**Kick-off: 10G SFP+ long-reach optical transceiver**

Network operators need a hot-pluggable module linking switches and routers over 10 km of single-mode fibre (10GBASE-LR: 10.3125 Gbit/s, 1310 nm, laser class 1). They swap it in a running rack, by hand, after unplugging the fibres. We plan 200,000 a year. It is a mid-priced product in a competitive market, so unit cost matters, but a field failure costs more.

**Host cage (SFF-8432)**
- Cage inside: 14.0 x 8.95 mm. Body: 13.55 ±0.25 by 8.55 ±0.15, and 47.5 ±0.2 from stop to rear.
- Underside open over the last 10.4 mm, 11.9 wide, for the host's connector.
- Latch post for the cage's tab: 2.65 wide, 2.6 long, 0.40 to 0.75 proud, catch face 2.45 to 2.65 behind the stop. It must hold 90 N.
- Earthing contact on all four cage walls, 4 to 9 N on each. Extraction 12.5 N at most.
- Ahead of the stop: 14 mm wide at most, 2.1 mm above the body at most, 10 mm long recommended.

**Host connector (SFF-8431)**
- Card edge 9.2 wide, 1.0 ±0.1 thick, 20 contacts at 0.8 pitch, 2.25 ±0.1 above the underside, 3.2 inside the rear.
- Case isolated from signal ground.

**Fibre side (IEC 61754-20)**
- Duplex LC, axes 6.25 ±0.05 apart, ports 4.65 to 4.75 square. Ports closed against dust in shipping.

**Use**
- Release by one finger, 10 N at most, no tool. The latch must be free before the handle reaches its pulling position. The handle takes a 35 N straight pull.
- 3.3 V ±5%, 1 W at most, case 0 to 70 °C, no fan of its own.
- 25 g at most.

We assemble, align and test optics in house. Our suppliers cover machining, moulding, extrusion, sheet metal, casting, wire and springs, plating, rubber, circuit boards, cables, fasteners and optical components.

**Design reasoning**

Positions are in mm: x runs rearward from the stop, z upward from the underside of the nose. The body's underside is at z 1.4.

**What the brief fixes**

1. **Three load cases.** The latch holds 90 N with the handle shut. The open handle takes 35 N straight out. The cage walls squeeze the earthing contacts on every insertion.

2. **Height is the scarce dimension.** The LC ports, latch and handle pivot share the nose. With the port axes at z 5.75, the port floor is at z 3.4. The pivot and latch go below it, so the nose reaches 1.4 below the body.

**A shell that earths, cools and gauges**

3. **Nickel-plated zinc castings.** Plated plastic is lighter, but a 0.7 wall at 0.3 W/mK under a 4 x 4 chip resists heat by 0.0007/(0.3 x 16e-6) = 146 K/W. That is 73 K at 0.5 W. Machined aluminium would conduct well, but every pocket costs cutting time at 200,000 a year. Zinc casts the walls, about 0.6 at the neck, and the mass limit allows it.

4. **Split at z 3.65, the board's underside.** A split at mid-height would cross both LC ports, and any mismatch would use up their 0.10 tolerance. With the low split, the base holds nearly all of both ports. The cover forms the last 3.35 of their floors, and the latch's tunnel opens their inner lower corners behind x -2.75. The cover closes the handle's slots and the latch's axle slots, and supports the board.

5. **Joining.** Two round hooks hold the cover at the rear, one M1.6 screw in the middle and two under the nose. The middle screw's boss passes through the board, so it needs no room beside it.

**Letting go of the cage**

6. **A rocking key carries the post.** The alternative is a fixed post and a sliding wedge that lifts the cage's tab. A 0.8 crank turning 100 degrees gives the wedge at most 2 x 0.8 x sin 50° = 1.2 of stroke. Clearing a 0.75 post then needs a ramp of about 32 degrees, working against a tab whose stiffness we do not control. The rocker works only against our own spring.

7. **Travel.** The crank presses the key's front down 0.79. The key turns about 9.4 degrees and draws the 0.65 post in, ending 0.35 inside the underside. At 60 degrees of handle swing it is already 0.15 inside.

8. **Holding 90 N.** The catch face leans 10 degrees. A line from the post's tip to the axle rises 1.0 in 6.1, or 9.3 degrees, so a pull draws the post into the tab. The key's arm works hardest just ahead of the post. A load on the post's tip acts 1.2 below the arm's middle: 108 N·mm on 0.68 mm³, plus 23 MPa of tension, makes about 180 MPa. Zinc yields at about 220.

9. **Spring.** It has 15 active coils of 0.2 stainless wire, 1.4 outside. The rate is 70,000 x 0.2⁴/(8 x 1.2³ x 15) = 0.54 N/mm, so it gives 0.7 N shut and 1.5 N open.

**A handle in front of two fibre ports**

10. **A wire bail with its legs ahead of the nose.** Legs beside the nose would shorten the front. But 14 less two 0.9 wires and 11.0 of ports leaves 0.6 a side before clearance, too little for a cast wall and free movement. The legs therefore stand in front, and the bail reaches 10.85 ahead of the stop.

11. **Swing of 100 degrees.** This brings the top bar almost level with the pivot, so a straight pull runs almost through the pivot and hardly loads the open stops. At 35 N the tops of the legs see 17.5 x 3.35 = 59 N·mm, plus at most 49 at right angles: 77/0.0716 = 1075 MPa. Spring-hard 301 wire, which yields at about 1330, carries that.

12. **Grip.** A 1.3 TPU sleeve, only 0.2 thick over the wire, clicks behind a 0.2-radius ridge with 0.09 of interference. A 1.9 sleeve would be kinder to the finger, but would stand 2.6 above the body, 0.5 too high. A 0.4 ridge would take up the whole thickness of the thin one. The bows run almost flat and clear the nose by 0.17.

**Touching four cage walls**

13. **One 0.12 band of stainless 301 with forward-pointing fingers.** A closed band cannot slide on from the rear: its opening is 13.25 x 8.25 and the body is 13.55 x 8.55. So the band is open underneath, sprung on from above, and hooked into the cover by two claws. The gap also clears the latch. Fingers measure 14.55 over the sides and 9.47 over top and bottom. Their tips bend back inward, so they do not catch on withdrawal.

**Optics and electronics**

14. **Optical units.** The reach calls for a DFB laser with an isolator, and a PIN receiver. Grooves in the base take the flanges and with them the plugs' thrust. A floating clamp presses both necks upward on two conductive gaskets, squeezed 0.25. A rigid cover would bear only on the lower-lying neck. Receptacles are insulated, and headers stand 0.19 clear of the casting.

15. **Board and heat.** The FR4 board locates on two posts. A thermal pad between chip and base holds it down on the cover's seat and ledges. Through 0.9 of pad at 3 W/mK, 0.5 W costs about 9.5 K. A second pad cools the laser.

**How each piece is made**

- **Base:** zinc die casting, with a front slide for the ports and side slides for the hook recesses. Port draft is only 0.2 degrees.
- **Cover, key, clamp:** open-and-shut zinc dies. The key parts on its middle plane, which forms its axles whole.
- **Band:** progressive die and multi-slide; one thickness, bends of four thicknesses or more inside.
- **Bail:** CNC wire bending with straights between bends, though only 0.1 at the heels. The ends meet in the crank.
- **Grip:** moulded over the unbroken top bar.
- **Spring:** coiled.
- **Gaskets, pads, label:** die-cut, flat, with round corners.
- **Dust plug:** moulded EPDM with cored prongs.
- **Board:** laminated, routed, bevelled and gold-plated at the fingers.

**Bought:** laser and receiver units, two flex leads, transceiver chip, one M1.6 x 4 pan-head screw, and two M1.6 x 3 screws with small countersunk heads; for shipping, an antistatic bag.

**Order of assembly**

1. Populate the board. Solder the flexes to the optical units, form them, and solder them to the board.
2. Stick both thermal pads into the upturned base.
3. Lower in the board with its optical units.
4. Fit the clamp, gaskets and spring.
5. Lay in the bail with its grip, then the key.
6. Hook in the cover, swing it shut and drive three screws.
7. Spread the band over the neck and let its claws enter the cover.
8. Test and program, label, insert the dust plug, and seal the module in its antistatic bag.

**Check against the brief**

- **Body and stop length:** met, 13.55 x 8.55 x 47.5.
- **Connector opening and card edge:** met, open over the last 10.4, behind x 37.1, and 12.1 wide at the underside against 11.9; 9.2 x 1.0, 2.25 up, 3.2 inside. The 20 contacts, staggered for hot plugging, are left to the board's layout.
- **Post:** size met, 2.65 x 2.6 and 0.65 proud. The catch face is drawn 2.5 behind the stop, but play in the axle slots lets it stand at 2.4 to 2.6, against 2.45 to 2.65. The slots must be tightened.
- **90 N hold:** to be tested. Calculation gives 180 MPa in the key and 109 MPa in its axles, against about 220, but the corner at the post's root is sharp and zinc weakens towards 70 °C. A fillet there and a thicker arm have to be worked out first.
- **Wall contact, 4 to 9 N:** to be tested. Estimates run from 4.0 to 8.4 N between loose and tight cages, with no margin at the low end. In a tight cage the finger roots reach about 1250 of 1330 MPa, and the slit corners yield locally. The slits need rounded ends, and the fingers' length and crest must be reworked for margin.
- **Extraction, 12.5 N:** to be tested. Up to 34 N of total finger force at 0.3 friction is 10.1 N, leaving 2.4 N for the connector, whose own withdrawal force is still to be established.
- **Nose width:** met, 13.7 against 14.
- **Height above the body:** met, 0.7 of nose and 1.3 of grip make 2.0 against 2.1, which leaves 0.1 for tolerances. Moulding so thin a sleeve, and its click behind the ridge, have to be tried.
- **Recommended front length:** missed, 10.85 against 10, the price of legs in front. Question to the buyer: is the extra 0.85 acceptable in the racks?
- **LC ports:** met at nominal size, 6.25 apart, 4.75 at the mouth to 4.67 at the end. The mouth sits on the upper limit, so the die needs a smaller mouth and less draft, or the ports must be cast undersize and cut to size, and the cast ports are to be gauged.
- **Dust closure:** met in shipping by the sealed antistatic bag, missed with the plug alone, whose caps are still to be tested. The plug wedges in both ports and caps the receptacles, but the latch windows in the nose's roof and the key's tunnel stay open. Each module therefore ships in the bag, which closes them too and adds a little to the unit cost.
- **Finger force:** to be tested. The estimate of 3.5 to 7.5 N is for a 1.9 grip with 0.26 of interference. The thin sleeve gives less at the ridge, so a few hundredths more or less than its 0.09 will change the click noticeably. Its force has to be calculated against the 10 N limit.
- **Latch free before pulling:** met, by 60 of 100 degrees.
- **35 N pull:** met by calculation for a pull at mid-grip. Pushed down past its open stop, however, the bail yields at an estimated 17 N. That stays open: it needs thicker wire or stops further up the legs.
- **Supply range and power:** to be tested. Chip and optics take 0.7 W, leaving 0.3 W for the board's small parts, which are not drawn.
- **Case temperature, case isolation, link reach and laser class:** to be tested.
- **Mass:** met, about 20 g against 25.
- **Unit cost:** not costed; quotes at 200,000 a year are needed before release.

design.py (build123d, millimetres) builds the pieces and their assembly, and ends with product, the parts list, where each made piece names the folder of its shop programs. Its other words: bodies: what moves as one, the first standing still; joins: how the copies of a body hold; joints: a tree, each at 0 in the pose drawn; after: joints that move first; holds_by: the pair that keeps a setting, or hand, or load; loose: taken away before the rest moves; flexible: thin and springy; stops: copies that meet at the end of a range; followers: pushed along until they touch; springs: their two ends; order: each copy with the way it comes from, and how far; show: about six seconds of the product at work; stands: false if it is held, hung or bolted down; mounted: what a wall, door or bench holds; bends: pressed aside as the other moves; part_of: the larger machine; yearly: how many are made in a year; spec: the ratings, loads, sizes and flows of such a product; turn: leaves its place by turning; tools: tool points with their payload.

FILE: design.py
"""10G SFP+ LR optical transceiver. x runs from the stop shoulder toward the card edge."""
from math import cos, hypot, radians, sin, tan

from build123d import *


GAP, PLAY, WALL, DRAFT, ROOT_R = 0.1, 0.2, 0.8, 1, 0.3  # castings: clearances, wall, draft and fillets

# Body, to SFF-8432
BODY_L, BODY_W, BODY_H, BODY_EDGE, BOTTOM = 47.5, 13.55, 8.55, 0.25, 1.4
TOP, MIDDLE, SEAM = BOTTOM + BODY_H, BOTTOM + BODY_H / 2, BOTTOM + 2.25
NECK_L, NECK_EDGE = 9, 0.45
NECK_STEP = 0.15  # the collar lies sunk in the neck
GROOVE_L, GROOVE, GROOVE_Z = 1.6, 0.3, 9.1  # the tips of the side and lower fingers dip into a groove
TAIL_X, TAIL_CORNER, TAIL_Z = 40, (46.3, 3.4), 9  # the side walls sweep up at the rear
COVER_L, HOOK_X, HOOK_D = 35.75, 36.6, 1
HOOK_Z = SEAM - HOOK_D / 2
RECESS_X, RECESS_L, RECESS_W, RECESS_R, RECESS = 28.3, 35.2, 11, 1.2, 0.25
LABEL_L, LABEL_W, LABEL_R, LABEL_T = RECESS_L - 2 * GAP, RECESS_W - 2 * GAP, RECESS_R - GAP, 0.1
FLOOR, CEILING = BOTTOM + WALL, 9
OPEN_X, ROOM_W, LIP_Z = 37.1, 12.1, 7.4  # room for the host's connector, to SFF-8432
BULKHEAD_T = 0.7  # walls above and below the board close the electronics off from that room
PILOT_W, PILOT_X, PILOT_L, PILOT_T, PILOT_H = ROOM_W - PLAY, 9.4, 4, 0.7, 0.6  # the cover's tongues and rear wall centre it

# Nose
FRONT, NOSE_W, NOSE_TOP, NOSE_EDGE, NOSE_R = -9.75, 13.7, 10.65, 0.45, 0.9
SCOOP_X, SCOOP_Z, STOP_Z = -8.1, 8.7, 4.2
PLATE, PLATE_EDGE, TONGUE_W, RISER_X = 1, 0.15, 10.8, -1  # the cover's plate under the nose
ARROW_X, ARROW_L, ARROW_W, ARROW_DEPTH = -1.6, 1.8, 2.2, 0.1
RIDGE_X, RIDGE_R = -7.3, 0.2  # the shut grip clicks in behind a ridge on the middle wall

# LC duplex bays, to IEC 61754-20
BAY, BAY_Y, AXIS_Z, KEYWAY, LATCH_SLOT = 4.69, 3.125, 5.75, 3.45, 2.35
BAYS = (BAY_Y, -BAY_Y)  # transmit, receive
CATCH_X, CATCH_Z, WINDOW_X = FRONT + 3.4, 9.9, -2.9
BAY_END, STUB_X, KEYWAY_Z = CATCH_X + 8.7, CATCH_X + 9.9, 9.2
BAY_FLARE, BAY_DRAFT = 0.06, 0.2  # the slide's draft stays within the port's 4.65 to 4.75

# Optical units, their flex leads and their clamp
BARREL_X, BARREL_D, FERRULE_D, LEAD_IN = STUB_X - 4, 2.9, 1.25, 0.25
FLANGE_X, FLANGE_D, FLANGE_T = 3.2, 4, 0.8
CAN_X, HEADER_X, UNIT_END = 7.5, 12, 13.2
LASER_DIAMETERS, RECEIVER_DIAMETERS = (4.8, 5.6), (4.2, 5.4)  # can and header: TO-56, TO-46
PINS, PIN_D, PIN_L, PIN_CIRCLE, PIN_HOLE = 5, 0.4, 0.7, 2.5, 0.46
FLEX_W, FLEX_T, FLEX_R, FLEX_LOOP = 4.8, 0.1, 0.75, 1.7
FLEX_LOW, FLEX_HIGH, FLEX_END = -2, 2.6, 17.7
CLAMP_X, CLAMP_L, CLAMP_W = FLANGE_X + FLANGE_T + GAP, 3, 11.6
TUNNEL_W, TUNNEL_Z = 2.6, 4.6  # room for the raised key
GASKET_Y, GASKET_W, GASKET_T, GASKET_SQUEEZE = 3.85, 3.7, 1.5, 0.25  # they press the clamp up and earth it; drawn unsqueezed
CLAMP_Z = FLOOR + GASKET_T - GASKET_SQUEEZE
HEADER_ROOM_L, HEADER_ROOM_W, HEADER_ROOM_Z = 1.8, 12.3, 7.6  # the side walls stand clear of the headers

# Board and what holds and cools it; the card edge is to SFF-8431
BOARD_X, BOARD_W, BOARD_T, ROUTER_R = 16, 11.6, 1, 0.5
BOARD_END, CARD_W, BEVEL, PAD_PITCH = BODY_L - 3.2, 9.2, 0.3, 0.8
BOARD_TOP = SEAM + BOARD_T
NOTCH_X, NOTCH_L, NOTCH_Y, LEDGE_L, LEDGE_Y = 34.2, 1.6, 4.8, 3, 5.1
CHIP_X, CHIP, CHIP_H = 27.5, 4, 0.9
PAD_T, PAD_R, SQUEEZE = 1.2, 0.5, 0.3  # the pads are drawn unsqueezed
PEDESTAL_Z = BOARD_TOP + CHIP_H + PAD_T - SQUEEZE  # the chip's pad presses the board onto the cover's seat and ledges

# Three M1.6 screws form their threads in cored holes; the middle one's boss passes through the board
SCREW_D, SCREW_PITCH, SCREW_HOLE, CORE_D, CORE_DEPTH = 1.6, 0.35, 1.8, 1.45, 4
SCREW_X, SCREW_L, HEAD_D, HEAD_H = 21.5, 4, 3.2, 1.3
HEAD_Z, BOSS_D, BOSS_HOLE, SEAT_D = BOTTOM + HEAD_H + GAP, 3.2, 3.5, 4.6
NOSE_SCREW_X, NOSE_SCREW_Y, NOSE_SCREW_L, FLAT_HEAD_D = -5.7, 4.4, 3, 2.4
NOSE_SCREWS = [(NOSE_SCREW_X, way * NOSE_SCREW_Y) for way in (1, -1)]

# Bail: its pivot, then its legs and top bar from the pivot
WIRE, BAIL_X, BAIL_Z = 0.9, -8.5, 1.65
SWING = 100  # wide open, a straight pull runs through the pivot and leaves the stops unloaded
LEG_X, LEG_Y, BAR_X, BAR_Z = -1.9, 6.4, 1.9, 9.65
WIRE_R, HEEL_R, BOW_R, BOW_SLOPE = 0.9, 0.9, 2.2, 1
GRIP_D, GRIP_L = 1.3, 8.1  # lying on the nose, it stays within 2.1 above the body, to SFF-8432
CRANK, CRANK_Y, CRANK_ANGLE, LUG_Y, LUG_W = 0.8, 1.9, 40, 3.9, 3.2
BUTT_GAP = 0.2  # the wire's ends meet in the crank, hooked between the lugs

# Latch key and its spring; the post is to SFF-8432
KEY_X, KEY_W, KEY_END, KEY_TIP_W, KEY_LEAD, AXLE_D, AXLE_L = -3.6, 3.6, 6.5, 2, 0.3, 1.5, 6.6
KEY_Z, KEY_SWING = PLATE + AXLE_D / 2, 10  # the spring keeps the axles on the cover and the bail on the roof of its slots
PADDLE_END, HUB_X, HUB_Z, ARM_X, ARM_Z = -7.5, -5.2, 1.15, 0.6, 2.5
POST_X, POST_L, POST_W, POST_H, POST_FLAT, POST_TIP = 2.5, 2.6, 2.65, 0.65, 1, 0.6
POST_RAKE = 10  # the catch face leans, so that a pull draws the post into the cage's tab
CHANNEL_Z = PLATE + AXLE_D + PLAY
SPRING_X, SPRING_D, SPRING_BORE, SPRING_TOP, SPIGOT_D, SPIGOT_H = 5.6, 1.4, 1.8, 8.2, 0.8, 0.5
SPRING_WIRE, SPRING_COILS, SPRING_FREE, SPRING_L = 0.2, 15, 7.3, SPRING_TOP - FLOOR

# Finger collar; its fingers press on a cage of 14 x 8.95, to SFF-8432
STRIP, BEND_R, ARCH_R, COLLAR_END = 0.12, 0.5, 0.8, NECK_L - 0.05
COLLAR_W, COLLAR_H = BODY_W + 2 * (STRIP - NECK_STEP), BODY_H + 2 * (STRIP - NECK_STEP)
SLIT, SLIT_X, MIDDLE_SLIT_X, ROOT_X, TIP_X = 0.3, 3.6, 4.1, 3.4, 0.4
RAISED_FINGER = [(SLIT_X, 0), (ROOT_X, 0), (0.8, 0.58), (TIP_X, 0.48)]  # middle line: along x, outward from the band
ARCHED_FINGER = [(SLIT_X, 0), (ROOT_X, 0), (1, 0.57), (TIP_X, 0.33)]  # at the sides: 14.55 over their crests, to SFF-8432
LOW_FINGER = [(SLIT_X, 0), (ROOT_X, 0), (1, 0.45), (TIP_X, 0.25)]  # underneath
TOP_PITCH, SIDE_PITCH = 3.05, 2.3
TOP_FINGERS = [k * TOP_PITCH for k in (-1.5, -0.5, 0.5, 1.5)]
SIDE_FINGERS = [k * SIDE_PITCH for k in (-1, 0, 1)]
UNDER_Y, UNDER_PITCH = 4.05, 2.05  # the underside is open for the key and the cage's tab
CLAW_X, CLAW_Y, CLAW_L, CLAW_SLOT = 7.5, 1.55, 0.95, 0.6  # each end of the band hooks into a slot of the cover
UNDER_FINGERS = [way * (UNDER_Y + k * UNDER_PITCH) for way in (1, -1) for k in (-0.5, 0.5)]
RELIEF_L, RELIEF = 1.8, 0.7  # windows across the four corners
TAB_X, TAB_Y, TAB_W, TAB_ANGLE, TAB_SLIT = 6.35, 4.6, 0.9, 24, 0.2
TAB_L = COLLAR_W / 2 - RELIEF - TAB_Y
POCKET = 0.85  # the depth under a tab

# Dust plug
PLUG_L, PLUG_W, PLUG_H, PLUG_DROP = 4.25, 11.8, 6.4, 0.2
PLUG_R, PLUG_EDGE, PLUG_DRAFT = 0.7, 0.4, 2
PLUG_PULL = 22  # so far out, it clears the swinging bail
PRONG, PRONG_L, PRONG_BORE, PRONG_DEPTH = 5, 11, 3, 6  # before the bays squeeze them

LOW, CUT = (Align.CENTER, Align.CENTER, Align.MIN), Mode.SUBTRACT
FOOT = (Align.CENTER, Align.MIN)


class Block(BasePartObject):
    """A box between two stations and two heights, centred on y."""

    def __init__(self, x0, x1, width, z0, z1, y=0, mode=Mode.ADD):
        super().__init__(Solid.make_box(x1 - x0, width, z1 - z0, Plane((x0, y - width / 2, z0))), mode=mode)


def near(vertices, *points):
    """The corner next to each point."""
    return [vertices.sort_by_distance(point)[0] for point in points]


def ribbon(points, thickness, radius):
    """The section of a strip that is bent along these points of its middle."""
    with BuildSketch() as section:
        with BuildLine():
            FilletPolyline(*points, radius=radius + thickness / 2)
        trace(line_width=thickness)
    return section.sketch.clean()


def envelope(draft=0):
    """The outside that base and cover share: nose, groove, neck and body, with broken edges; behind the nose, draft starts at the seam."""
    sunk = NECK_STEP + GROOVE
    with BuildPart() as outside:
        for x0, x1, width, z0, z1, lower, upper in (
                (BAIL_X + LEG_X, 0, NOSE_W, 0, NOSE_TOP, PLATE_EDGE, NOSE_EDGE),
                (0, GROOVE_L, BODY_W - 2 * sunk, BOTTOM + sunk, TOP - NECK_STEP, NECK_EDGE, NECK_EDGE),
                (0, GROOVE_L, BODY_W - 2 * NECK_STEP, GROOVE_Z, TOP - NECK_STEP, GAP, NECK_EDGE),
                (GROOVE_L, NECK_L, BODY_W - 2 * NECK_STEP, BOTTOM + NECK_STEP, TOP - NECK_STEP, NECK_EDGE, NECK_EDGE),
                (NECK_L, BODY_L, BODY_W, BOTTOM, TOP, BODY_EDGE, BODY_EDGE)):
            lean = tan(radians(draft)) if x1 > 0 else 0
            foot, head = (width / 2 + (z - SEAM) * lean for z in (z0, z1))
            with BuildSketch(Plane.YZ.offset(x0)) as section:
                Polygon((-foot, z0), (foot, z0), (head, z1), (-head, z1), align=None)
                chamfer(section.vertices().group_by(Axis.Y)[0], lower)
                chamfer(section.vertices().group_by(Axis.Y)[-1], upper)
            extrude(amount=x1 - x0)
    return outside.part


def room():
    """The drafted hollow of the base, round its bulkhead, screw boss, heat pedestal and board posts."""
    lip_x, bulkhead_x, bulkhead_z, wall_x = BODY_L - WALL - GAP, OPEN_X - BULKHEAD_T, BOARD_TOP + PLAY, CLAMP_X + CLAMP_L
    with BuildPart() as hollow:
        with BuildSketch(Plane.YZ.offset(BAY_END)) as section:
            with Locations((0, BOTTOM)):
                Trapezoid(ROOM_W, CEILING - BOTTOM, 90 - DRAFT, align=FOOT)
            fillet(section.vertices().group_by(Axis.Y)[-1], ROOT_R)
        extrude(amount=BODY_L)
        with BuildSketch(Plane.XZ) as side:
            Polygon((BAY_END, 0), (BODY_L, 0), (BODY_L, LIP_Z), (lip_x, LIP_Z), (lip_x - GAP, CEILING),
                    (OPEN_X + GAP, CEILING), (OPEN_X, bulkhead_z), (bulkhead_x, bulkhead_z), (bulkhead_x - GAP, CEILING),
                    (wall_x + GAP, CEILING), (wall_x - GAP, AXIS_Z), (BAY_END, AXIS_Z), align=None)
            fillet(side.vertices().group_by(Axis.Y)[-1], WALL / 2)
        extrude(amount=BODY_W, both=True, mode=Mode.INTERSECT)
        with BuildSketch(Plane.XY.offset(SEAM)):
            with Locations(((HEADER_X + UNIT_END) / 2, 0)):
                Rectangle(HEADER_ROOM_L, HEADER_ROOM_W)
        extrude(amount=HEADER_ROOM_Z - SEAM, taper=DRAFT)
        with BuildSketch(Plane.XY.offset(SEAM)):
            with Locations((SCREW_X, 0)):
                Circle(BOSS_D / 2)
        extrude(amount=CEILING, taper=-3 * DRAFT, mode=CUT)
        with BuildSketch(Plane.XY.offset(PEDESTAL_Z)):
            with Locations((CHIP_X, 0)):
                RectangleRounded(CHIP, CHIP, PAD_R)
        extrude(amount=CEILING, taper=-3 * DRAFT, mode=CUT)
        ceiling = hollow.faces().sort_by_distance((CHIP_X, 0, TOP))[0]
        fillet([edge for root in ceiling.inner_wires() for edge in root.edges()], ROOT_R)
        for z, length, y in ((BOARD_TOP + GAP, LEDGE_L, LEDGE_Y), (SEAM + GAP, NOTCH_L - PLAY, NOTCH_Y + GAP)):
            with BuildSketch(Plane.XY.offset(z)):
                with Locations((NOTCH_X, 0)), GridLocations(0, ROOM_W, 1, 2):
                    RectangleRounded(length, ROOM_W - 2 * y, ROUTER_R)
            extrude(amount=CEILING, taper=-DRAFT, mode=CUT)
    return hollow.part


def bay():
    """One LC bay: the square for the plug, the keyway for its latch and the channel for its ears."""
    with BuildPart() as core:
        with BuildSketch(Plane.YZ.offset(FRONT)) as mouth:
            with Locations((0, AXIS_Z)):
                Rectangle(BAY + BAY_FLARE, BAY + BAY_FLARE)
                Rectangle(KEYWAY + BAY_FLARE, KEYWAY_Z - AXIS_Z, align=FOOT)
            levels = mouth.vertices().group_by(Axis.Y)
            fillet(levels[0] + levels[-1], ROOT_R)
        extrude(amount=BAY_END - FRONT, taper=BAY_DRAFT)
        with BuildSketch(Plane.YZ.offset(FRONT)):
            with Locations((0, SCOOP_Z)):
                Rectangle(BAY + BAY_FLARE, CATCH_Z - SCOOP_Z, align=FOOT)
        extrude(amount=WINDOW_X - FRONT, taper=BAY_DRAFT)
    return core.part


def make_base():
    stop_x, heel_x, heel_z = BAIL_X + LEG_X + WIRE / 2, COVER_L + PLAY, SEAM - HOOK_D - GAP
    slot_x, slot_z = BAIL_X + (WIRE + PLAY) / 2, BAIL_Z + WIRE / 2
    arrow_side, axle_slot = hypot(ARROW_L, ARROW_W / 2), AXLE_D + PLAY
    with BuildPart() as base:
        add(envelope())
        with BuildSketch(Plane.XZ) as side:
            with BuildLine():
                Polyline((BODY_L, TAIL_Z), (BODY_L, NOSE_TOP), (SCOOP_X, NOSE_TOP), (SCOOP_X, SCOOP_Z), (FRONT, SCOOP_Z),
                         (FRONT, STOP_Z), (stop_x, STOP_Z), (stop_x, slot_z), (slot_x, slot_z), (slot_x, PLATE),
                         (RISER_X, PLATE), (RISER_X, SEAM), (HOOK_X, SEAM))
                TangentArc((HOOK_X, SEAM), (HOOK_X, heel_z), tangent=(1, 0))
                Polyline((HOOK_X, heel_z), (heel_x, heel_z), (heel_x, BOTTOM), (TAIL_X, BOTTOM))
                TangentArc((TAIL_X, BOTTOM), TAIL_CORNER, tangent=(1, 0))
                TangentArc((BODY_L, TAIL_Z), TAIL_CORNER, tangent=(0, -1))
            make_face()
            fillet(near(side.vertices(), (SCOOP_X, SCOOP_Z), (stop_x, slot_z), (RISER_X, SEAM), TAIL_CORNER), NOSE_R)
            fillet(near(side.vertices(), (RISER_X, PLATE)), ROOT_R)
        extrude(amount=NOSE_W, both=True, mode=Mode.INTERSECT)
        Block(stop_x, FRONT, PLUG_W + PLAY, 0, STOP_Z, mode=CUT)  # it leaves a stop for each leg of the bail
        with Locations(Plane.XZ * Pos(RIDGE_X, NOSE_TOP)):
            Cylinder(RIDGE_R, 2 * BAY_Y - LATCH_SLOT)
        add(room(), mode=CUT)
        with BuildSketch(Plane.XY.offset(TOP)):
            with Locations((RECESS_X, 0)):
                RectangleRounded(RECESS_L, RECESS_W, RECESS_R)
        extrude(amount=-RECESS, mode=CUT)
        with Locations((TAB_X, 0, TOP)), GridLocations(0, BODY_W, 1, 2):  # pockets for the collar's tabs
            Box(TAB_W + PLAY, BODY_W - 2 * TAB_Y + PLAY, 2 * POCKET, mode=CUT)
        for y, turn in zip(BAYS, (90, -90)):
            with Locations((0, y, 0)):
                add(bay(), mode=CUT)
            Block(CATCH_X, WINDOW_X, BAY + GAP, CATCH_Z - GAP, NOSE_TOP, y, CUT)
            Block(FRONT, CATCH_X, LATCH_SLOT, CATCH_Z - GAP, NOSE_TOP, y, CUT)
            with BuildSketch(Plane.XY.offset(NOSE_TOP)):  # arrows: light out, light in
                with Locations((ARROW_X, y)):
                    Triangle(a=ARROW_W, b=arrow_side, c=arrow_side, rotation=turn, align=Align.CENTER)
            extrude(amount=-ARROW_DEPTH, mode=CUT)
            with Locations(Plane.YZ * Pos(y, AXIS_Z, BAY_END)):  # seat of an optical unit
                Cylinder(BARREL_D / 2, CAN_X - BAY_END, align=LOW, mode=CUT)
            with Locations(Plane.YZ * Pos(y, AXIS_Z, FLANGE_X + FLANGE_T / 2)):  # groove for its flange
                Cylinder(FLANGE_D / 2 + GAP, FLANGE_T + GAP, mode=CUT)
        # lugs ahead of the bail's pivot; channel for the key, slots for its axles, pocket for its spring
        for y in (LUG_Y, -LUG_Y):
            Block(FRONT, slot_x - WIRE - PLAY, LUG_W, PLATE, CHANNEL_Z, y)
        Block(FRONT, KEY_X, KEY_W + PLAY, 0, CHANNEL_Z, mode=CUT)
        Block(KEY_X - axle_slot / 2, KEY_X + axle_slot / 2, AXLE_L + 2 * PLAY, 0, CHANNEL_Z, mode=CUT)
        Block(KEY_X + axle_slot / 2, BAY_END, KEY_W + PLAY, 0, TUNNEL_Z, mode=CUT)
        with Locations((SPRING_X, 0, AXIS_Z)):
            Cylinder(SPRING_BORE / 2, SPRING_TOP - AXIS_Z, align=LOW, mode=CUT)
        for places, z, depth in (([(SCREW_X, 0)], SEAM, CORE_DEPTH), (NOSE_SCREWS, PLATE, AXIS_Z - BAY / 2 - PLATE + GAP)):
            with BuildSketch(Plane.XY.offset(z)):  # cored holes for the screws
                with Locations(*places):
                    Circle(CORE_D / 2)
            extrude(amount=depth, taper=DRAFT / 2, mode=CUT)
    return base.part

def make_cover():
    heel_x = (LEG_X + HEEL_R) * cos(radians(SWING)) - HEEL_R * sin(radians(SWING))  # the centre of the open bail's heel
    riser_x, shoulder_x, slot_y = RISER_X + GAP, BAIL_X + heel_x + HEEL_R + WIRE / 2, CLAW_Y + STRIP
    with BuildPart() as cover:
        add(envelope(DRAFT))
        with BuildSketch(Plane.XZ) as side:
            with BuildLine():
                Polyline((HOOK_X, SEAM), (riser_x, SEAM), (riser_x, PLATE), (FRONT, PLATE), (FRONT, 0), (COVER_L, 0),
                         (COVER_L, SEAM - HOOK_D), (HOOK_X, SEAM - HOOK_D))
                TangentArc((HOOK_X, SEAM - HOOK_D), (HOOK_X, SEAM), tangent=(1, 0))
            make_face()
            fillet(near(side.vertices(), (riser_x, SEAM), (FRONT, 0)), NOSE_R - GAP)
        extrude(amount=NOSE_W, both=True, mode=Mode.INTERSECT)
        for y in (NOSE_W / 2, -NOSE_W / 2):  # the shoulders stop the open bail
            Block(FRONT, shoulder_x, NOSE_W - TONGUE_W, 0, PLATE, y, CUT)
        # tray with its rear wall, floor of the bays and openings for the key
        with BuildSketch(Plane.XY.offset(SEAM)):
            with Locations((BAY_END, 0)):
                Rectangle(BODY_L, PILOT_W, align=(Align.MIN, Align.CENTER))
        extrude(amount=FLOOR - SEAM, taper=2 * DRAFT, mode=CUT)
        Block(COVER_L, OPEN_X, PILOT_W, FLOOR, SEAM, mode=CUT)
        Block(COVER_L, OPEN_X, PILOT_W, BOTTOM, FLOOR)
        Block(OPEN_X - BULKHEAD_T, OPEN_X, PILOT_W, FLOOR, SEAM - PLAY)
        Block(RISER_X, BAY_END + GAP, 2 * BAY_Y + BAY + GAP, AXIS_Z - BAY / 2, SEAM, mode=CUT)
        Block(FRONT, KEY_X, KEY_W + PLAY, 0, PLATE, mode=CUT)
        Block(RISER_X, KEY_END + PLAY + GAP, KEY_W + PLAY, PLATE, SEAM, mode=CUT)
        with BuildSketch(Plane.YZ.offset(CLAW_X - GAP)):  # slots for the collar's claws
            Polygon((slot_y - CLAW_SLOT, BOTTOM), (slot_y + BEND_R + GAP, BOTTOM), (slot_y, BOTTOM + BEND_R + GAP), (slot_y, FLOOR),
                    (slot_y - CLAW_SLOT, FLOOR), align=None)
            mirror(about=Plane.YZ)
        extrude(amount=NECK_L - CLAW_X + GAP, dir=(1, 0, 0), mode=CUT)
        # tongues inside the base's walls, ledges under the board and the screws' seats
        with BuildSketch(Plane.XY.offset(FLOOR)):
            with Locations((PILOT_X, 0)), GridLocations(0, PILOT_W + GAP - PILOT_T, 1, 2):
                Rectangle(PILOT_L, PILOT_T)
        extrude(amount=SEAM + PILOT_H - FLOOR, taper=2 * DRAFT)
        for way in (1, -1):
            Block(NOTCH_X - LEDGE_L / 2, NOTCH_X + LEDGE_L / 2, ROOM_W / 2 - LEDGE_Y, FLOOR, SEAM, way * (LEDGE_Y + ROOM_W / 2) / 2)
        with Locations((SCREW_X, 0, FLOOR)):
            Cone(SEAT_D / 2 + PLAY, SEAT_D / 2, SEAM - FLOOR, align=LOW)
        with Locations(Plane((SCREW_X, 0, BOTTOM), z_dir=(0, 0, -1))):
            CounterBoreHole(SCREW_HOLE / 2, (HEAD_D + PLAY) / 2, HEAD_Z - BOTTOM)
        with Locations(*[Plane((x, y, 0), z_dir=(0, 0, -1)) for x, y in NOSE_SCREWS]):
            CounterSinkHole(SCREW_HOLE / 2, FLAT_HEAD_D / 2 + PLAY, counter_sink_angle=90)
    return cover.part


def make_latch_key():
    """A rocker: paddle under the bail's crank, stub axles, and an arm with the post and the spring's spigot."""
    paddle_z, waist_x, root_x = BAIL_Z - WIRE / 2, POST_X + POST_FLAT, POST_X + POST_H * tan(radians(POST_RAKE))
    with BuildPart() as key:
        with BuildSketch(Plane.XZ):
            Polygon((FRONT, paddle_z), (FRONT, paddle_z - WALL), (PADDLE_END + WALL / 2, paddle_z - WALL), (HUB_X, HUB_Z),
                    (2 * RISER_X, HUB_Z), (0, BOTTOM), (KEY_END - KEY_LEAD, BOTTOM), (KEY_END, BOTTOM + KEY_LEAD),
                    (KEY_END, FLOOR), (SPRING_X - SPIGOT_D, FLOOR), (waist_x, ARM_Z), (ARM_X, ARM_Z), (RISER_X, FLOOR),
                    (HUB_X, FLOOR), (PADDLE_END, paddle_z), align=None)
        extrude(amount=KEY_W / 2, both=True, taper=DRAFT)
        with BuildSketch():  # the tip narrows to pass between the optical units
            Polygon((POST_X, KEY_W / 2), (waist_x, KEY_TIP_W / 2), (KEY_END, KEY_TIP_W / 2), (KEY_END, KEY_W / 2), align=None)
            mirror(about=Plane.XZ)
        extrude(amount=SEAM, both=True, mode=CUT)
        with BuildPart():  # the post: triangular, with a raked catch face and a lead-in ramp
            with BuildSketch():
                Polygon((POST_X, -POST_W / 2), (POST_X + POST_L, -POST_TIP / 2), (POST_X + POST_L, POST_TIP / 2), (POST_X, POST_W / 2), align=None)
            extrude(amount=FLOOR)
            with BuildSketch(Plane.XZ):
                Polygon((root_x, BOTTOM + GAP), (root_x, BOTTOM), (POST_X, BOTTOM - POST_H), (waist_x, BOTTOM - POST_H),
                        (POST_X + POST_L, BOTTOM), (POST_X + POST_L, BOTTOM + GAP), align=None)
            extrude(amount=POST_W, both=True, mode=Mode.INTERSECT)
        with Locations(Plane.XZ * Pos(KEY_X, KEY_Z)):
            Cylinder(AXLE_D / 2, AXLE_L)
        with Locations((SPRING_X, 0, FLOOR - GAP)):
            Cone(SPIGOT_D / 2, SPIGOT_D / 2 - GAP, SPIGOT_H + GAP, align=LOW)
    return key.part


def make_optics_clamp():
    """Two saddles for the necks of the optical units; it bridges the key and guides the spring."""
    with BuildPart() as clamp:
        with BuildSketch(Plane.XY.offset(TUNNEL_Z - CLAMP_Z), mode=Mode.PRIVATE) as parting:
            RectangleRounded(CLAMP_L, CLAMP_W, ROOT_R)
        extrude(parting.sketch, AXIS_Z - GAP - TUNNEL_Z, taper=DRAFT)
        extrude(parting.sketch, CLAMP_Z - TUNNEL_Z, taper=DRAFT)
        with BuildSketch(Plane.YZ):
            Trapezoid(TUNNEL_W, TUNNEL_Z - CLAMP_Z, 90 - 3 * DRAFT, align=FOOT)
            with Locations(*[(y, AXIS_Z - CLAMP_Z) for y in BAYS]):
                Circle(BARREL_D / 2)
        extrude(amount=CLAMP_L, both=True, mode=CUT)
        with Locations(Plane((0, 0, TUNNEL_Z - CLAMP_Z), z_dir=(0, 0, -1))):
            CounterSinkHole(SPRING_BORE / 2, SPRING_BORE / 2 + PLAY, counter_sink_angle=40)
    return clamp.part


def make_clamp_gasket():
    with BuildPart() as gasket:
        with BuildSketch():
            RectangleRounded(CLAMP_L, GASKET_W, PAD_R)
        extrude(amount=GASKET_T)
    return gasket.part


def bail_corners():
    """The wire's corners from end to end, each with its bend radius."""
    crank_y = CRANK_Y - CRANK / tan(radians(CRANK_ANGLE))
    bow_z = BAR_Z - (BAR_X - LEG_X) * tan(radians(BOW_SLOPE))
    half = [((-CRANK, BUTT_GAP / 2, 0), 0), ((-CRANK, crank_y, 0), WIRE_R), ((0, CRANK_Y, 0), WIRE_R), ((0, LEG_Y, 0), WIRE_R),
            ((LEG_X, LEG_Y, 0), HEEL_R), ((LEG_X, LEG_Y, bow_z), BOW_R), ((BAR_X, LEG_Y, BAR_Z), WIRE_R)]
    return [*half, *[((x, -y, z), r) for (x, y, z), r in reversed(half)]]


def make_bail():
    points, radii = zip(*bail_corners())
    with BuildPart() as bail:
        with BuildLine() as path:
            FilletPolyline(*points, radius=radii[1:-1])
        with BuildSketch(Plane(points[0], z_dir=(0, 1, 0))):
            Circle(WIRE / 2)
        sweep(path=path.wire())
    return bail.part


def make_grip():
    """A sleeve that is moulded over the bail's top bar."""
    with BuildPart() as grip:
        with BuildSketch(Plane.XZ):
            Circle(GRIP_D / 2)
            Circle(WIRE / 2, mode=CUT)
        extrude(amount=GRIP_L / 2, both=True)
    return grip.part


def make_finger_collar():
    """A band that is sprung over the neck from above: a row of fingers on each face, two tabs on top and two claws underneath."""
    half_w, half_h, flap_y = (COLLAR_W - STRIP) / 2, (COLLAR_H - STRIP) / 2, UNDER_Y - UNDER_PITCH + SLIT / 2
    claw = [(flap_y, -half_h), (CLAW_Y, -half_h), (CLAW_Y, CLAW_L - half_h)]
    tab = [(TAB_Y - TAB_SLIT, half_h), (TAB_Y, half_h), (TAB_Y + TAB_L * cos(radians(TAB_ANGLE)), half_h - TAB_L * sin(radians(TAB_ANGLE)))]
    with BuildPart() as collar:
        with BuildSketch(Plane.YZ.offset(SLIT_X)):
            RectangleRounded(COLLAR_W, COLLAR_H, BEND_R + STRIP)
            offset(amount=-STRIP, mode=CUT)
        extrude(amount=COLLAR_END - SLIT_X)
        Block(0, MIDDLE_SLIT_X, SLIT, 0, COLLAR_H, mode=CUT)
        Block(0, NECK_L, 2 * flap_y, -COLLAR_H, 0, mode=CUT)
        with Locations((TAB_X, 0, COLLAR_H / 2), (TAB_X, 0, -COLLAR_H / 2)), GridLocations(0, COLLAR_W, 1, 2):
            Box(RELIEF_L, 2 * RELIEF, 2 * RELIEF, mode=CUT)
        with Locations((TAB_X, 0, half_h)), GridLocations(0, COLLAR_W, 1, 2):
            Box(TAB_W + 2 * TAB_SLIT, COLLAR_W - 2 * (TAB_Y - TAB_SLIT), 2 * STRIP, mode=CUT)
        for line, x, width in ((tab, TAB_X, TAB_W), (claw, (CLAW_X + COLLAR_END) / 2, COLLAR_END - CLAW_X)):
            with BuildSketch(Plane.YZ.offset(x)):
                add(ribbon(line, STRIP, BEND_R))
                mirror(about=Plane.YZ)
            extrude(amount=width / 2, both=True)
        for turn, out, line, places, pitch in (
                (90, half_h, RAISED_FINGER, TOP_FINGERS, TOP_PITCH), (-90, half_h, LOW_FINGER, UNDER_FINGERS, UNDER_PITCH),
                (0, half_w, ARCHED_FINGER, SIDE_FINGERS, SIDE_PITCH), (180, half_w, ARCHED_FINGER, SIDE_FINGERS, SIDE_PITCH)):
            with BuildSketch(*[Plane(Rot(turn, 0, 0) * Pos(0, out, at)) for at in places]):
                add(ribbon(line, STRIP, ARCH_R))
            extrude(amount=(pitch - SLIT) / 2, both=True)
    return collar.part


def make_optical_unit(can_d, header_d):
    """LC receptacle, flange, neck, hermetic can and pins, along x."""
    with BuildPart() as unit:
        for x0, x1, d in ((BARREL_X, CAN_X, BARREL_D), (FLANGE_X, FLANGE_X + FLANGE_T, FLANGE_D),
                          (CAN_X, HEADER_X, can_d), (HEADER_X, UNIT_END, header_d)):
            with Locations(Plane.YZ.offset(x0)):
                Cylinder(d / 2, x1 - x0, align=LOW)
        with Locations(unit.faces().sort_by(Axis.X)[0]):
            Hole(FERRULE_D / 2, STUB_X - BARREL_X)
        chamfer(unit.faces().sort_by(Axis.X)[0].edges(), LEAD_IN)
        with Locations(Plane.YZ.offset(UNIT_END)), PolarLocations(PIN_CIRCLE / 2, PINS, 90):
            Cylinder(PIN_D / 2, PIN_L, align=LOW)
    return unit.part


def make_flex_lead():
    """It lies on the header, loops over and lands on the board."""
    x, land = UNIT_END + FLEX_T / 2, BOARD_TOP - AXIS_Z + FLEX_T / 2
    with BuildPart() as flex:
        with BuildSketch(Plane.XZ):
            add(ribbon([(x, FLEX_LOW), (x, FLEX_HIGH), (x + FLEX_LOOP, FLEX_HIGH), (x + FLEX_LOOP, land), (FLEX_END, land)], FLEX_T, FLEX_R))
        extrude(amount=FLEX_W / 2, both=True)
        with Locations(Plane.YZ.offset(UNIT_END)), PolarLocations(PIN_CIRCLE / 2, PINS, 90):
            Cylinder(PIN_HOLE / 2, FLEX_T, align=LOW, mode=CUT)
    return flex.part


def board_outline():
    with BuildSketch() as outline:
        for x0, x1, width in ((BOARD_X, OPEN_X, BOARD_W), (OPEN_X, BOARD_END, CARD_W)):
            with Locations(((x0 + x1) / 2, 0)):
                Rectangle(x1 - x0, width)
        with Locations((NOTCH_X, 0)), GridLocations(0, BOARD_W, 1, 2):
            Rectangle(NOTCH_L, BOARD_W - 2 * NOTCH_Y, mode=CUT)
        fillet([v for v in outline.vertices() if abs(v.Y) < BOARD_W / 2 - GAP and v.X < BOARD_END - GAP], ROUTER_R)
        chamfer(outline.vertices().group_by(Axis.X)[-1], BEVEL)
    return outline.sketch


def make_board():
    with BuildPart() as board:
        extrude(board_outline(), BOARD_T)
        with Locations((SCREW_X, 0)):
            Hole(BOSS_HOLE / 2)
        with BuildSketch(Plane.XZ):  # the card edge is bevelled on both faces
            with Locations((BOARD_END, 0), (BOARD_END, BOARD_T)):
                RegularPolygon(BEVEL, 4)
        extrude(amount=CARD_W, both=True, mode=CUT)
    return board.part


def make_chip():
    with BuildPart() as chip:
        Box(CHIP, CHIP, CHIP_H, align=LOW)
    return chip.part


def make_thermal_pad():
    with BuildPart() as pad:
        with BuildSketch():
            RectangleRounded(CHIP, CHIP, PAD_R)
        extrude(amount=PAD_T)
    return pad.part


def make_label():
    with BuildPart() as label:
        with BuildSketch():
            RectangleRounded(LABEL_L, LABEL_W, LABEL_R)
        extrude(amount=LABEL_T)
    return label.part


def make_dust_plug():
    with BuildPart() as plug:
        with BuildSketch(Plane.YZ):
            with Locations((0, -PLUG_DROP)):
                RectangleRounded(PLUG_W, PLUG_H, PLUG_R)
        extrude(amount=-PLUG_L, taper=PLUG_DRAFT)
        fillet(plug.faces().sort_by(Axis.X)[0].edges(), PLUG_EDGE)
        with BuildSketch(Plane.YZ):  # the prongs wedge in the bays and cap the receptacles
            with GridLocations(2 * BAY_Y, 0, 2, 1):
                RectangleRounded(PRONG, PRONG, PLUG_R)
        extrude(amount=PRONG_L, taper=PLUG_DRAFT)
        with Locations(Plane.YZ.offset(PRONG_L)), GridLocations(2 * BAY_Y, 0, 2, 1):
            Hole(PRONG_BORE / 2, PRONG_DEPTH)
    return plug.part


def make_latch_spring():
    with BuildPart() as spring:
        Cylinder(SPRING_D / 2, SPRING_L, align=LOW)
        Hole(SPRING_D / 2 - SPRING_WIRE)
    return spring.part


def make_screw():
    """Pan head, with its cross recess."""
    with BuildPart() as screw:
        Cylinder(HEAD_D / 2, HEAD_H, align=LOW)
        fillet(screw.edges().sort_by(Axis.Z)[-1], HEAD_H / 2)
        with Locations((0, 0, HEAD_H)), PolarLocations(0, 2, angular_range=180):
            Box(SCREW_D, SCREW_D / 4, SCREW_D, mode=CUT)
        with Locations((0, 0, -SCREW_L)):
            Cylinder(SCREW_D / 2, SCREW_L, align=LOW)
        chamfer(screw.edges().sort_by(Axis.Z)[0], SCREW_PITCH / 2)
    return screw.part


def make_nose_screw():
    """Small countersunk head to JCIS 10-70, with its cross recess."""
    head, shank = FLAT_HEAD_D / 2, SCREW_D / 2
    with BuildPart() as screw:
        with BuildSketch(Plane.XZ):
            Polygon((0, 0), (0, -NOSE_SCREW_L), (shank, -NOSE_SCREW_L), (shank, shank - head - GAP), (head, -GAP), (head, 0), align=None)
        revolve()
        chamfer(screw.edges().sort_by(Axis.Z)[0], SCREW_PITCH / 2)
        with PolarLocations(0, 2, angular_range=180):
            Box(head, head / 4, head, mode=CUT)
    return screw.part


if __name__ == "__main__":
    flex, pad, gasket, nose_screw = make_flex_lead(), make_thermal_pad(), make_clamp_gasket(), make_nose_screw()
    assembly = Compound(children=[
        Location((0, 0, 0)) * make_base(),  # Base-1
        Location((0, 0, 0)) * make_cover(),  # Cover-1
        Location((0, 0, MIDDLE)) * make_finger_collar(),  # Finger collar-1
        Location((BAIL_X, 0, BAIL_Z)) * make_bail(),  # Bail-1
        Location((BAIL_X + BAR_X, 0, BAIL_Z + BAR_Z)) * make_grip(),  # Grip-1
        Location((0, 0, 0)) * make_latch_key(),  # Latch key-1
        Location((SPRING_X, 0, FLOOR)) * make_latch_spring(),  # Latch spring-1
        Location((CLAMP_X + CLAMP_L / 2, 0, CLAMP_Z)) * make_optics_clamp(),  # Optics clamp-1
        *[Location((CLAMP_X + CLAMP_L / 2, y, CLAMP_Z - GASKET_T)) * gasket for y in (GASKET_Y, -GASKET_Y)],  # Clamp gasket
        Location((0, BAY_Y, AXIS_Z)) * make_optical_unit(*LASER_DIAMETERS),  # Laser unit-1
        Location((0, -BAY_Y, AXIS_Z)) * make_optical_unit(*RECEIVER_DIAMETERS),  # Receiver unit-1
        *[Location((0, y, AXIS_Z)) * flex for y in BAYS],  # Flex lead
        Location((0, 0, SEAM)) * make_board(),  # Board-1
        Location((CHIP_X, 0, BOARD_TOP)) * make_chip(),  # Transceiver chip-1
        Location((CHIP_X, 0, PEDESTAL_Z - PAD_T)) * pad,  # Thermal pad-1
        Location(((CAN_X + HEADER_X) / 2, BAY_Y, CEILING - PAD_T)) * pad,  # Thermal pad-2
        Location((SCREW_X, 0, HEAD_Z), (180, 0, 0)) * make_screw(),  # Screw-1
        *[Location((x, y, GAP), (180, 0, 0)) * nose_screw for x, y in NOSE_SCREWS],  # Nose screw
        Location((RECESS_X, 0, TOP - RECESS)) * make_label(),  # Label-1
        Location((FRONT, 0, AXIS_Z)) * make_dust_plug(),  # Dust plug-1
    ])

UP, DOWN, ACROSS, OUT, REAR = [0, 0, 1], [0, 0, -1], [0, -1, 0], [-1, 0, 0], [1, 0, 0]
product = {
    "name": "10G SFP+ LR optical transceiver",
    "yearly": 200000,

    "pieces": {
        "Base": {"folder": "base", "material": "zinc", "finish": "nickel"},
        "Cover": {"folder": "cover", "material": "zinc", "finish": "nickel"},
        "Finger collar": {"folder": "finger_collar", "material": "stainless spring steel 301", "finish": "stainless steel", "flexible": True},
        "Bail": {"folder": "bail", "material": "stainless spring steel 301", "finish": "stainless steel"},
        "Grip": {"folder": "grip", "material": "TPU", "finish": "#4a82f0 plastic"},
        "Latch key": {"folder": "latch_key", "material": "zinc", "finish": "nickel"},
        "Latch spring": {"folder": "latch_spring", "material": "stainless steel 304", "finish": "stainless steel"},  # spring temper
        "Optics clamp": {"folder": "optics_clamp", "material": "zinc", "finish": "nickel"},
        "Clamp gasket": {"folder": "clamp_gasket", "material": "silicone", "finish": "dark grey rubber"},  # conductive, 40 Shore A
        "Board": {"folder": "board", "material": "FR4", "finish": "green"},
        "Thermal pad": {"folder": "thermal_pad", "material": "silicone", "finish": "grey rubber"},  # filled, 3 W/mK
        "Label": {"folder": "label", "material": "PET", "finish": "white plastic"},
        "Dust plug": {"folder": "dust_plug", "material": "rubber EPDM", "finish": "black rubber"},
        "Laser unit": {"bought": "10G 1310 nm DFB laser TOSA with monitor diode, isolator and LC ferrule stub, receptacle insulated from the can, 0.1 W",
                       "material": "stainless steel 304", "finish": "stainless steel", "grams": 1.2},
        "Receiver unit": {"bought": "10G PIN ROSA with amplifier and LC ferrule stub, receptacle insulated from the can, 3.3 V 0.1 W",
                          "material": "stainless steel 304", "finish": "stainless steel", "grams": 1},
        "Flex lead": {"bought": "polyimide flex cable for 10G optical units, 6 tracks at 0.8", "finish": "#c8801e plastic", "flexible": True, "grams": 0.02},
        "Transceiver chip": {"bought": "10G laser driver and limiting amplifier chip, QFN-24 4 x 4, 3.3 V 0.5 W", "finish": "black plastic", "grams": 0.05},
        "Screw": {"bought": "thread-forming pan head screw M1.6 x 4, cross recess", "material": "steel", "finish": "zinc steel", "grams": 0.12,
                  "threads": [{"male": True, "d": SCREW_D, "pitch": -SCREW_PITCH, "from": [0, 0, 0], "to": [0, 0, -SCREW_L]}]},
        "Nose screw": {"bought": "thread-forming countersunk screw M1.6 x 3, small head 2.4 to JCIS 10-70, cross recess", "material": "steel", "finish": "zinc steel", "grams": 0.05,
                       "threads": [{"male": True, "d": SCREW_D, "pitch": -SCREW_PITCH, "from": [0, 0, -SCREW_D / 3], "to": [0, 0, -NOSE_SCREW_L]}]},
    },
    "bodies": {"housing": ["Base-1"], "bail": ["Bail-1", "Grip-1"], "key": ["Latch key-1"], "plug": ["Dust plug-1"]},
    "joins": [["Finger collar-1", "Cover-1", "snap"], ["Grip-1", "Bail-1", "overmould"], ["Label-1", "Base-1", "glue"],
              ["Thermal pad-1", "Base-1", "glue"], ["Thermal pad-2", "Base-1", "glue"],  # they stick by their own tack
              ["Clamp gasket-1", "Optics clamp-1", "glue"], ["Clamp gasket-2", "Optics clamp-1", "glue"],  # by their conductive adhesive backing
              ["Flex lead-1", "Laser unit-1", "solder"], ["Flex lead-2", "Receiver unit-1", "solder"],
              ["Flex lead-1", "Board-1", "solder"], ["Flex lead-2", "Board-1", "solder"], ["Transceiver chip-1", "Board-1", "solder"]],
    "joints": [
        {"name": "plug", "type": "slide", "on": "housing", "moves": "plug", "at": [FRONT, 0, AXIS_Z], "axis": OUT, "range": [0, PLUG_PULL], "loose": True},
        {"name": "bail", "type": "hinge", "on": "housing", "moves": "bail", "at": [BAIL_X, 0, BAIL_Z], "axis": ACROSS, "range": [0, SWING],
         "after": {"plug": PLUG_PULL}, "holds_by": ["Grip-1", "Base-1"]},
        {"name": "latch", "type": "hinge", "on": "housing", "moves": "key", "at": [KEY_X, 0, KEY_Z], "axis": ACROSS, "range": [0, KEY_SWING]},
    ],
    "followers": [{"joint": "latch", "between": ["Latch key-1", "Bail-1"], "toward": -1}],
    "bends": [["Grip-1", "Base-1"]],  # the soft grip and the wire behind it give 0.09 at the ridge
    "stops": [{"joint": "bail", "at": 0, "between": ["Bail-1", "Base-1"]}, {"joint": "bail", "at": SWING, "between": ["Bail-1", "Cover-1"]}],
    "springs": [{"copy": "Latch spring-1", "from": ["key", [SPRING_X, 0, FLOOR]], "to": ["housing", [SPRING_X, 0, SPRING_TOP]]}],
    "order": [
        {"put": ["Base-1"]},
        {"put": ["Thermal pad-1", "Thermal pad-2"], "from": DOWN, "travel": 12},
        # each flex is soldered flat to its header, then formed, then hot-barred to the board
        {"group": "transmitter", "steps": [{"put": ["Laser unit-1"]}, {"put": ["Flex lead-1"], "from": REAR, "travel": 3}]},
        {"group": "receiver", "steps": [{"put": ["Receiver unit-1"]}, {"put": ["Flex lead-2"], "from": REAR, "travel": 3}]},
        {"group": "engine", "steps": [
            {"put": ["Board-1"]},
            {"put": ["Transceiver chip-1"], "from": UP, "travel": 5},
            {"put": ["@transmitter"], "from": UP, "travel": 5},
            {"put": ["@receiver"], "from": UP, "travel": 5}]},
        {"put": ["@engine"], "from": DOWN, "travel": 12},
        {"put": ["Optics clamp-1"], "from": DOWN, "travel": 8},
        {"put": ["Clamp gasket-1", "Clamp gasket-2"], "from": DOWN, "travel": 8},
        {"put": ["Latch spring-1"], "from": DOWN, "travel": 8},
        {"group": "handle", "steps": [
            {"put": ["Bail-1"]},
            {"put": ["Grip-1"], "from": UP, "travel": 3}]},  # it is moulded in place
        {"put": ["@handle"], "turn": {"at": [BAIL_X, 0, BAIL_Z], "axis": ACROSS, "angle": SWING}, "from": DOWN, "travel": 8},
        {"put": ["Latch key-1"], "from": DOWN, "travel": 6},
        {"put": ["Cover-1"], "turn": {"at": [HOOK_X, 0, HOOK_Z], "axis": ACROSS, "angle": 6}, "path": [[-1.3, 0, 0], [0, 0, -6]]},
        {"put": ["Screw-1", "Nose screw-1", "Nose screw-2"], "from": DOWN, "travel": 8},
        {"put": ["Finger collar-1"], "from": UP, "travel": 12},  # a tool spreads its sides, and lets them spring shut under the cover
        {"put": ["Label-1"], "from": UP, "travel": 5},
        {"put": ["Dust plug-1"], "from": OUT, "travel": PLUG_PULL},
    ],
    "show": [{"move": {"plug": PLUG_PULL}, "seconds": 1.2}, {"move": {"bail": SWING}, "seconds": 1.8},
             {"move": {"bail": 0}, "seconds": 1.8}, {"move": {"plug": 0}, "seconds": 1.2}],
    "stands": False, "mounted": ["Base-1"], "part_of": "network switch",  # the cage holds the body, and its tab the post
    "spec": {
        "grams": 20, "volts": 3.3, "watts": 1,
        "mates": [["Base-1", "SFP module"], ["Base-1", "LC adapter"]],
        "swap": {"pull": OUT, "grip": "Grip-1", "release": "bail", "tools": False},
        "loads": [{"on": "Latch key-1", "newtons": 90, "way": [1, 0, 0], "at": [POST_X, 0, BOTTOM - POST_H / 2]},
                  {"on": "Grip-1", "newtons": 35, "way": [-cos(radians(SWING)), 0, sin(radians(SWING))], "at": [BAIL_X + BAR_X, 0, BAIL_Z + BAR_Z]}],
    },
}
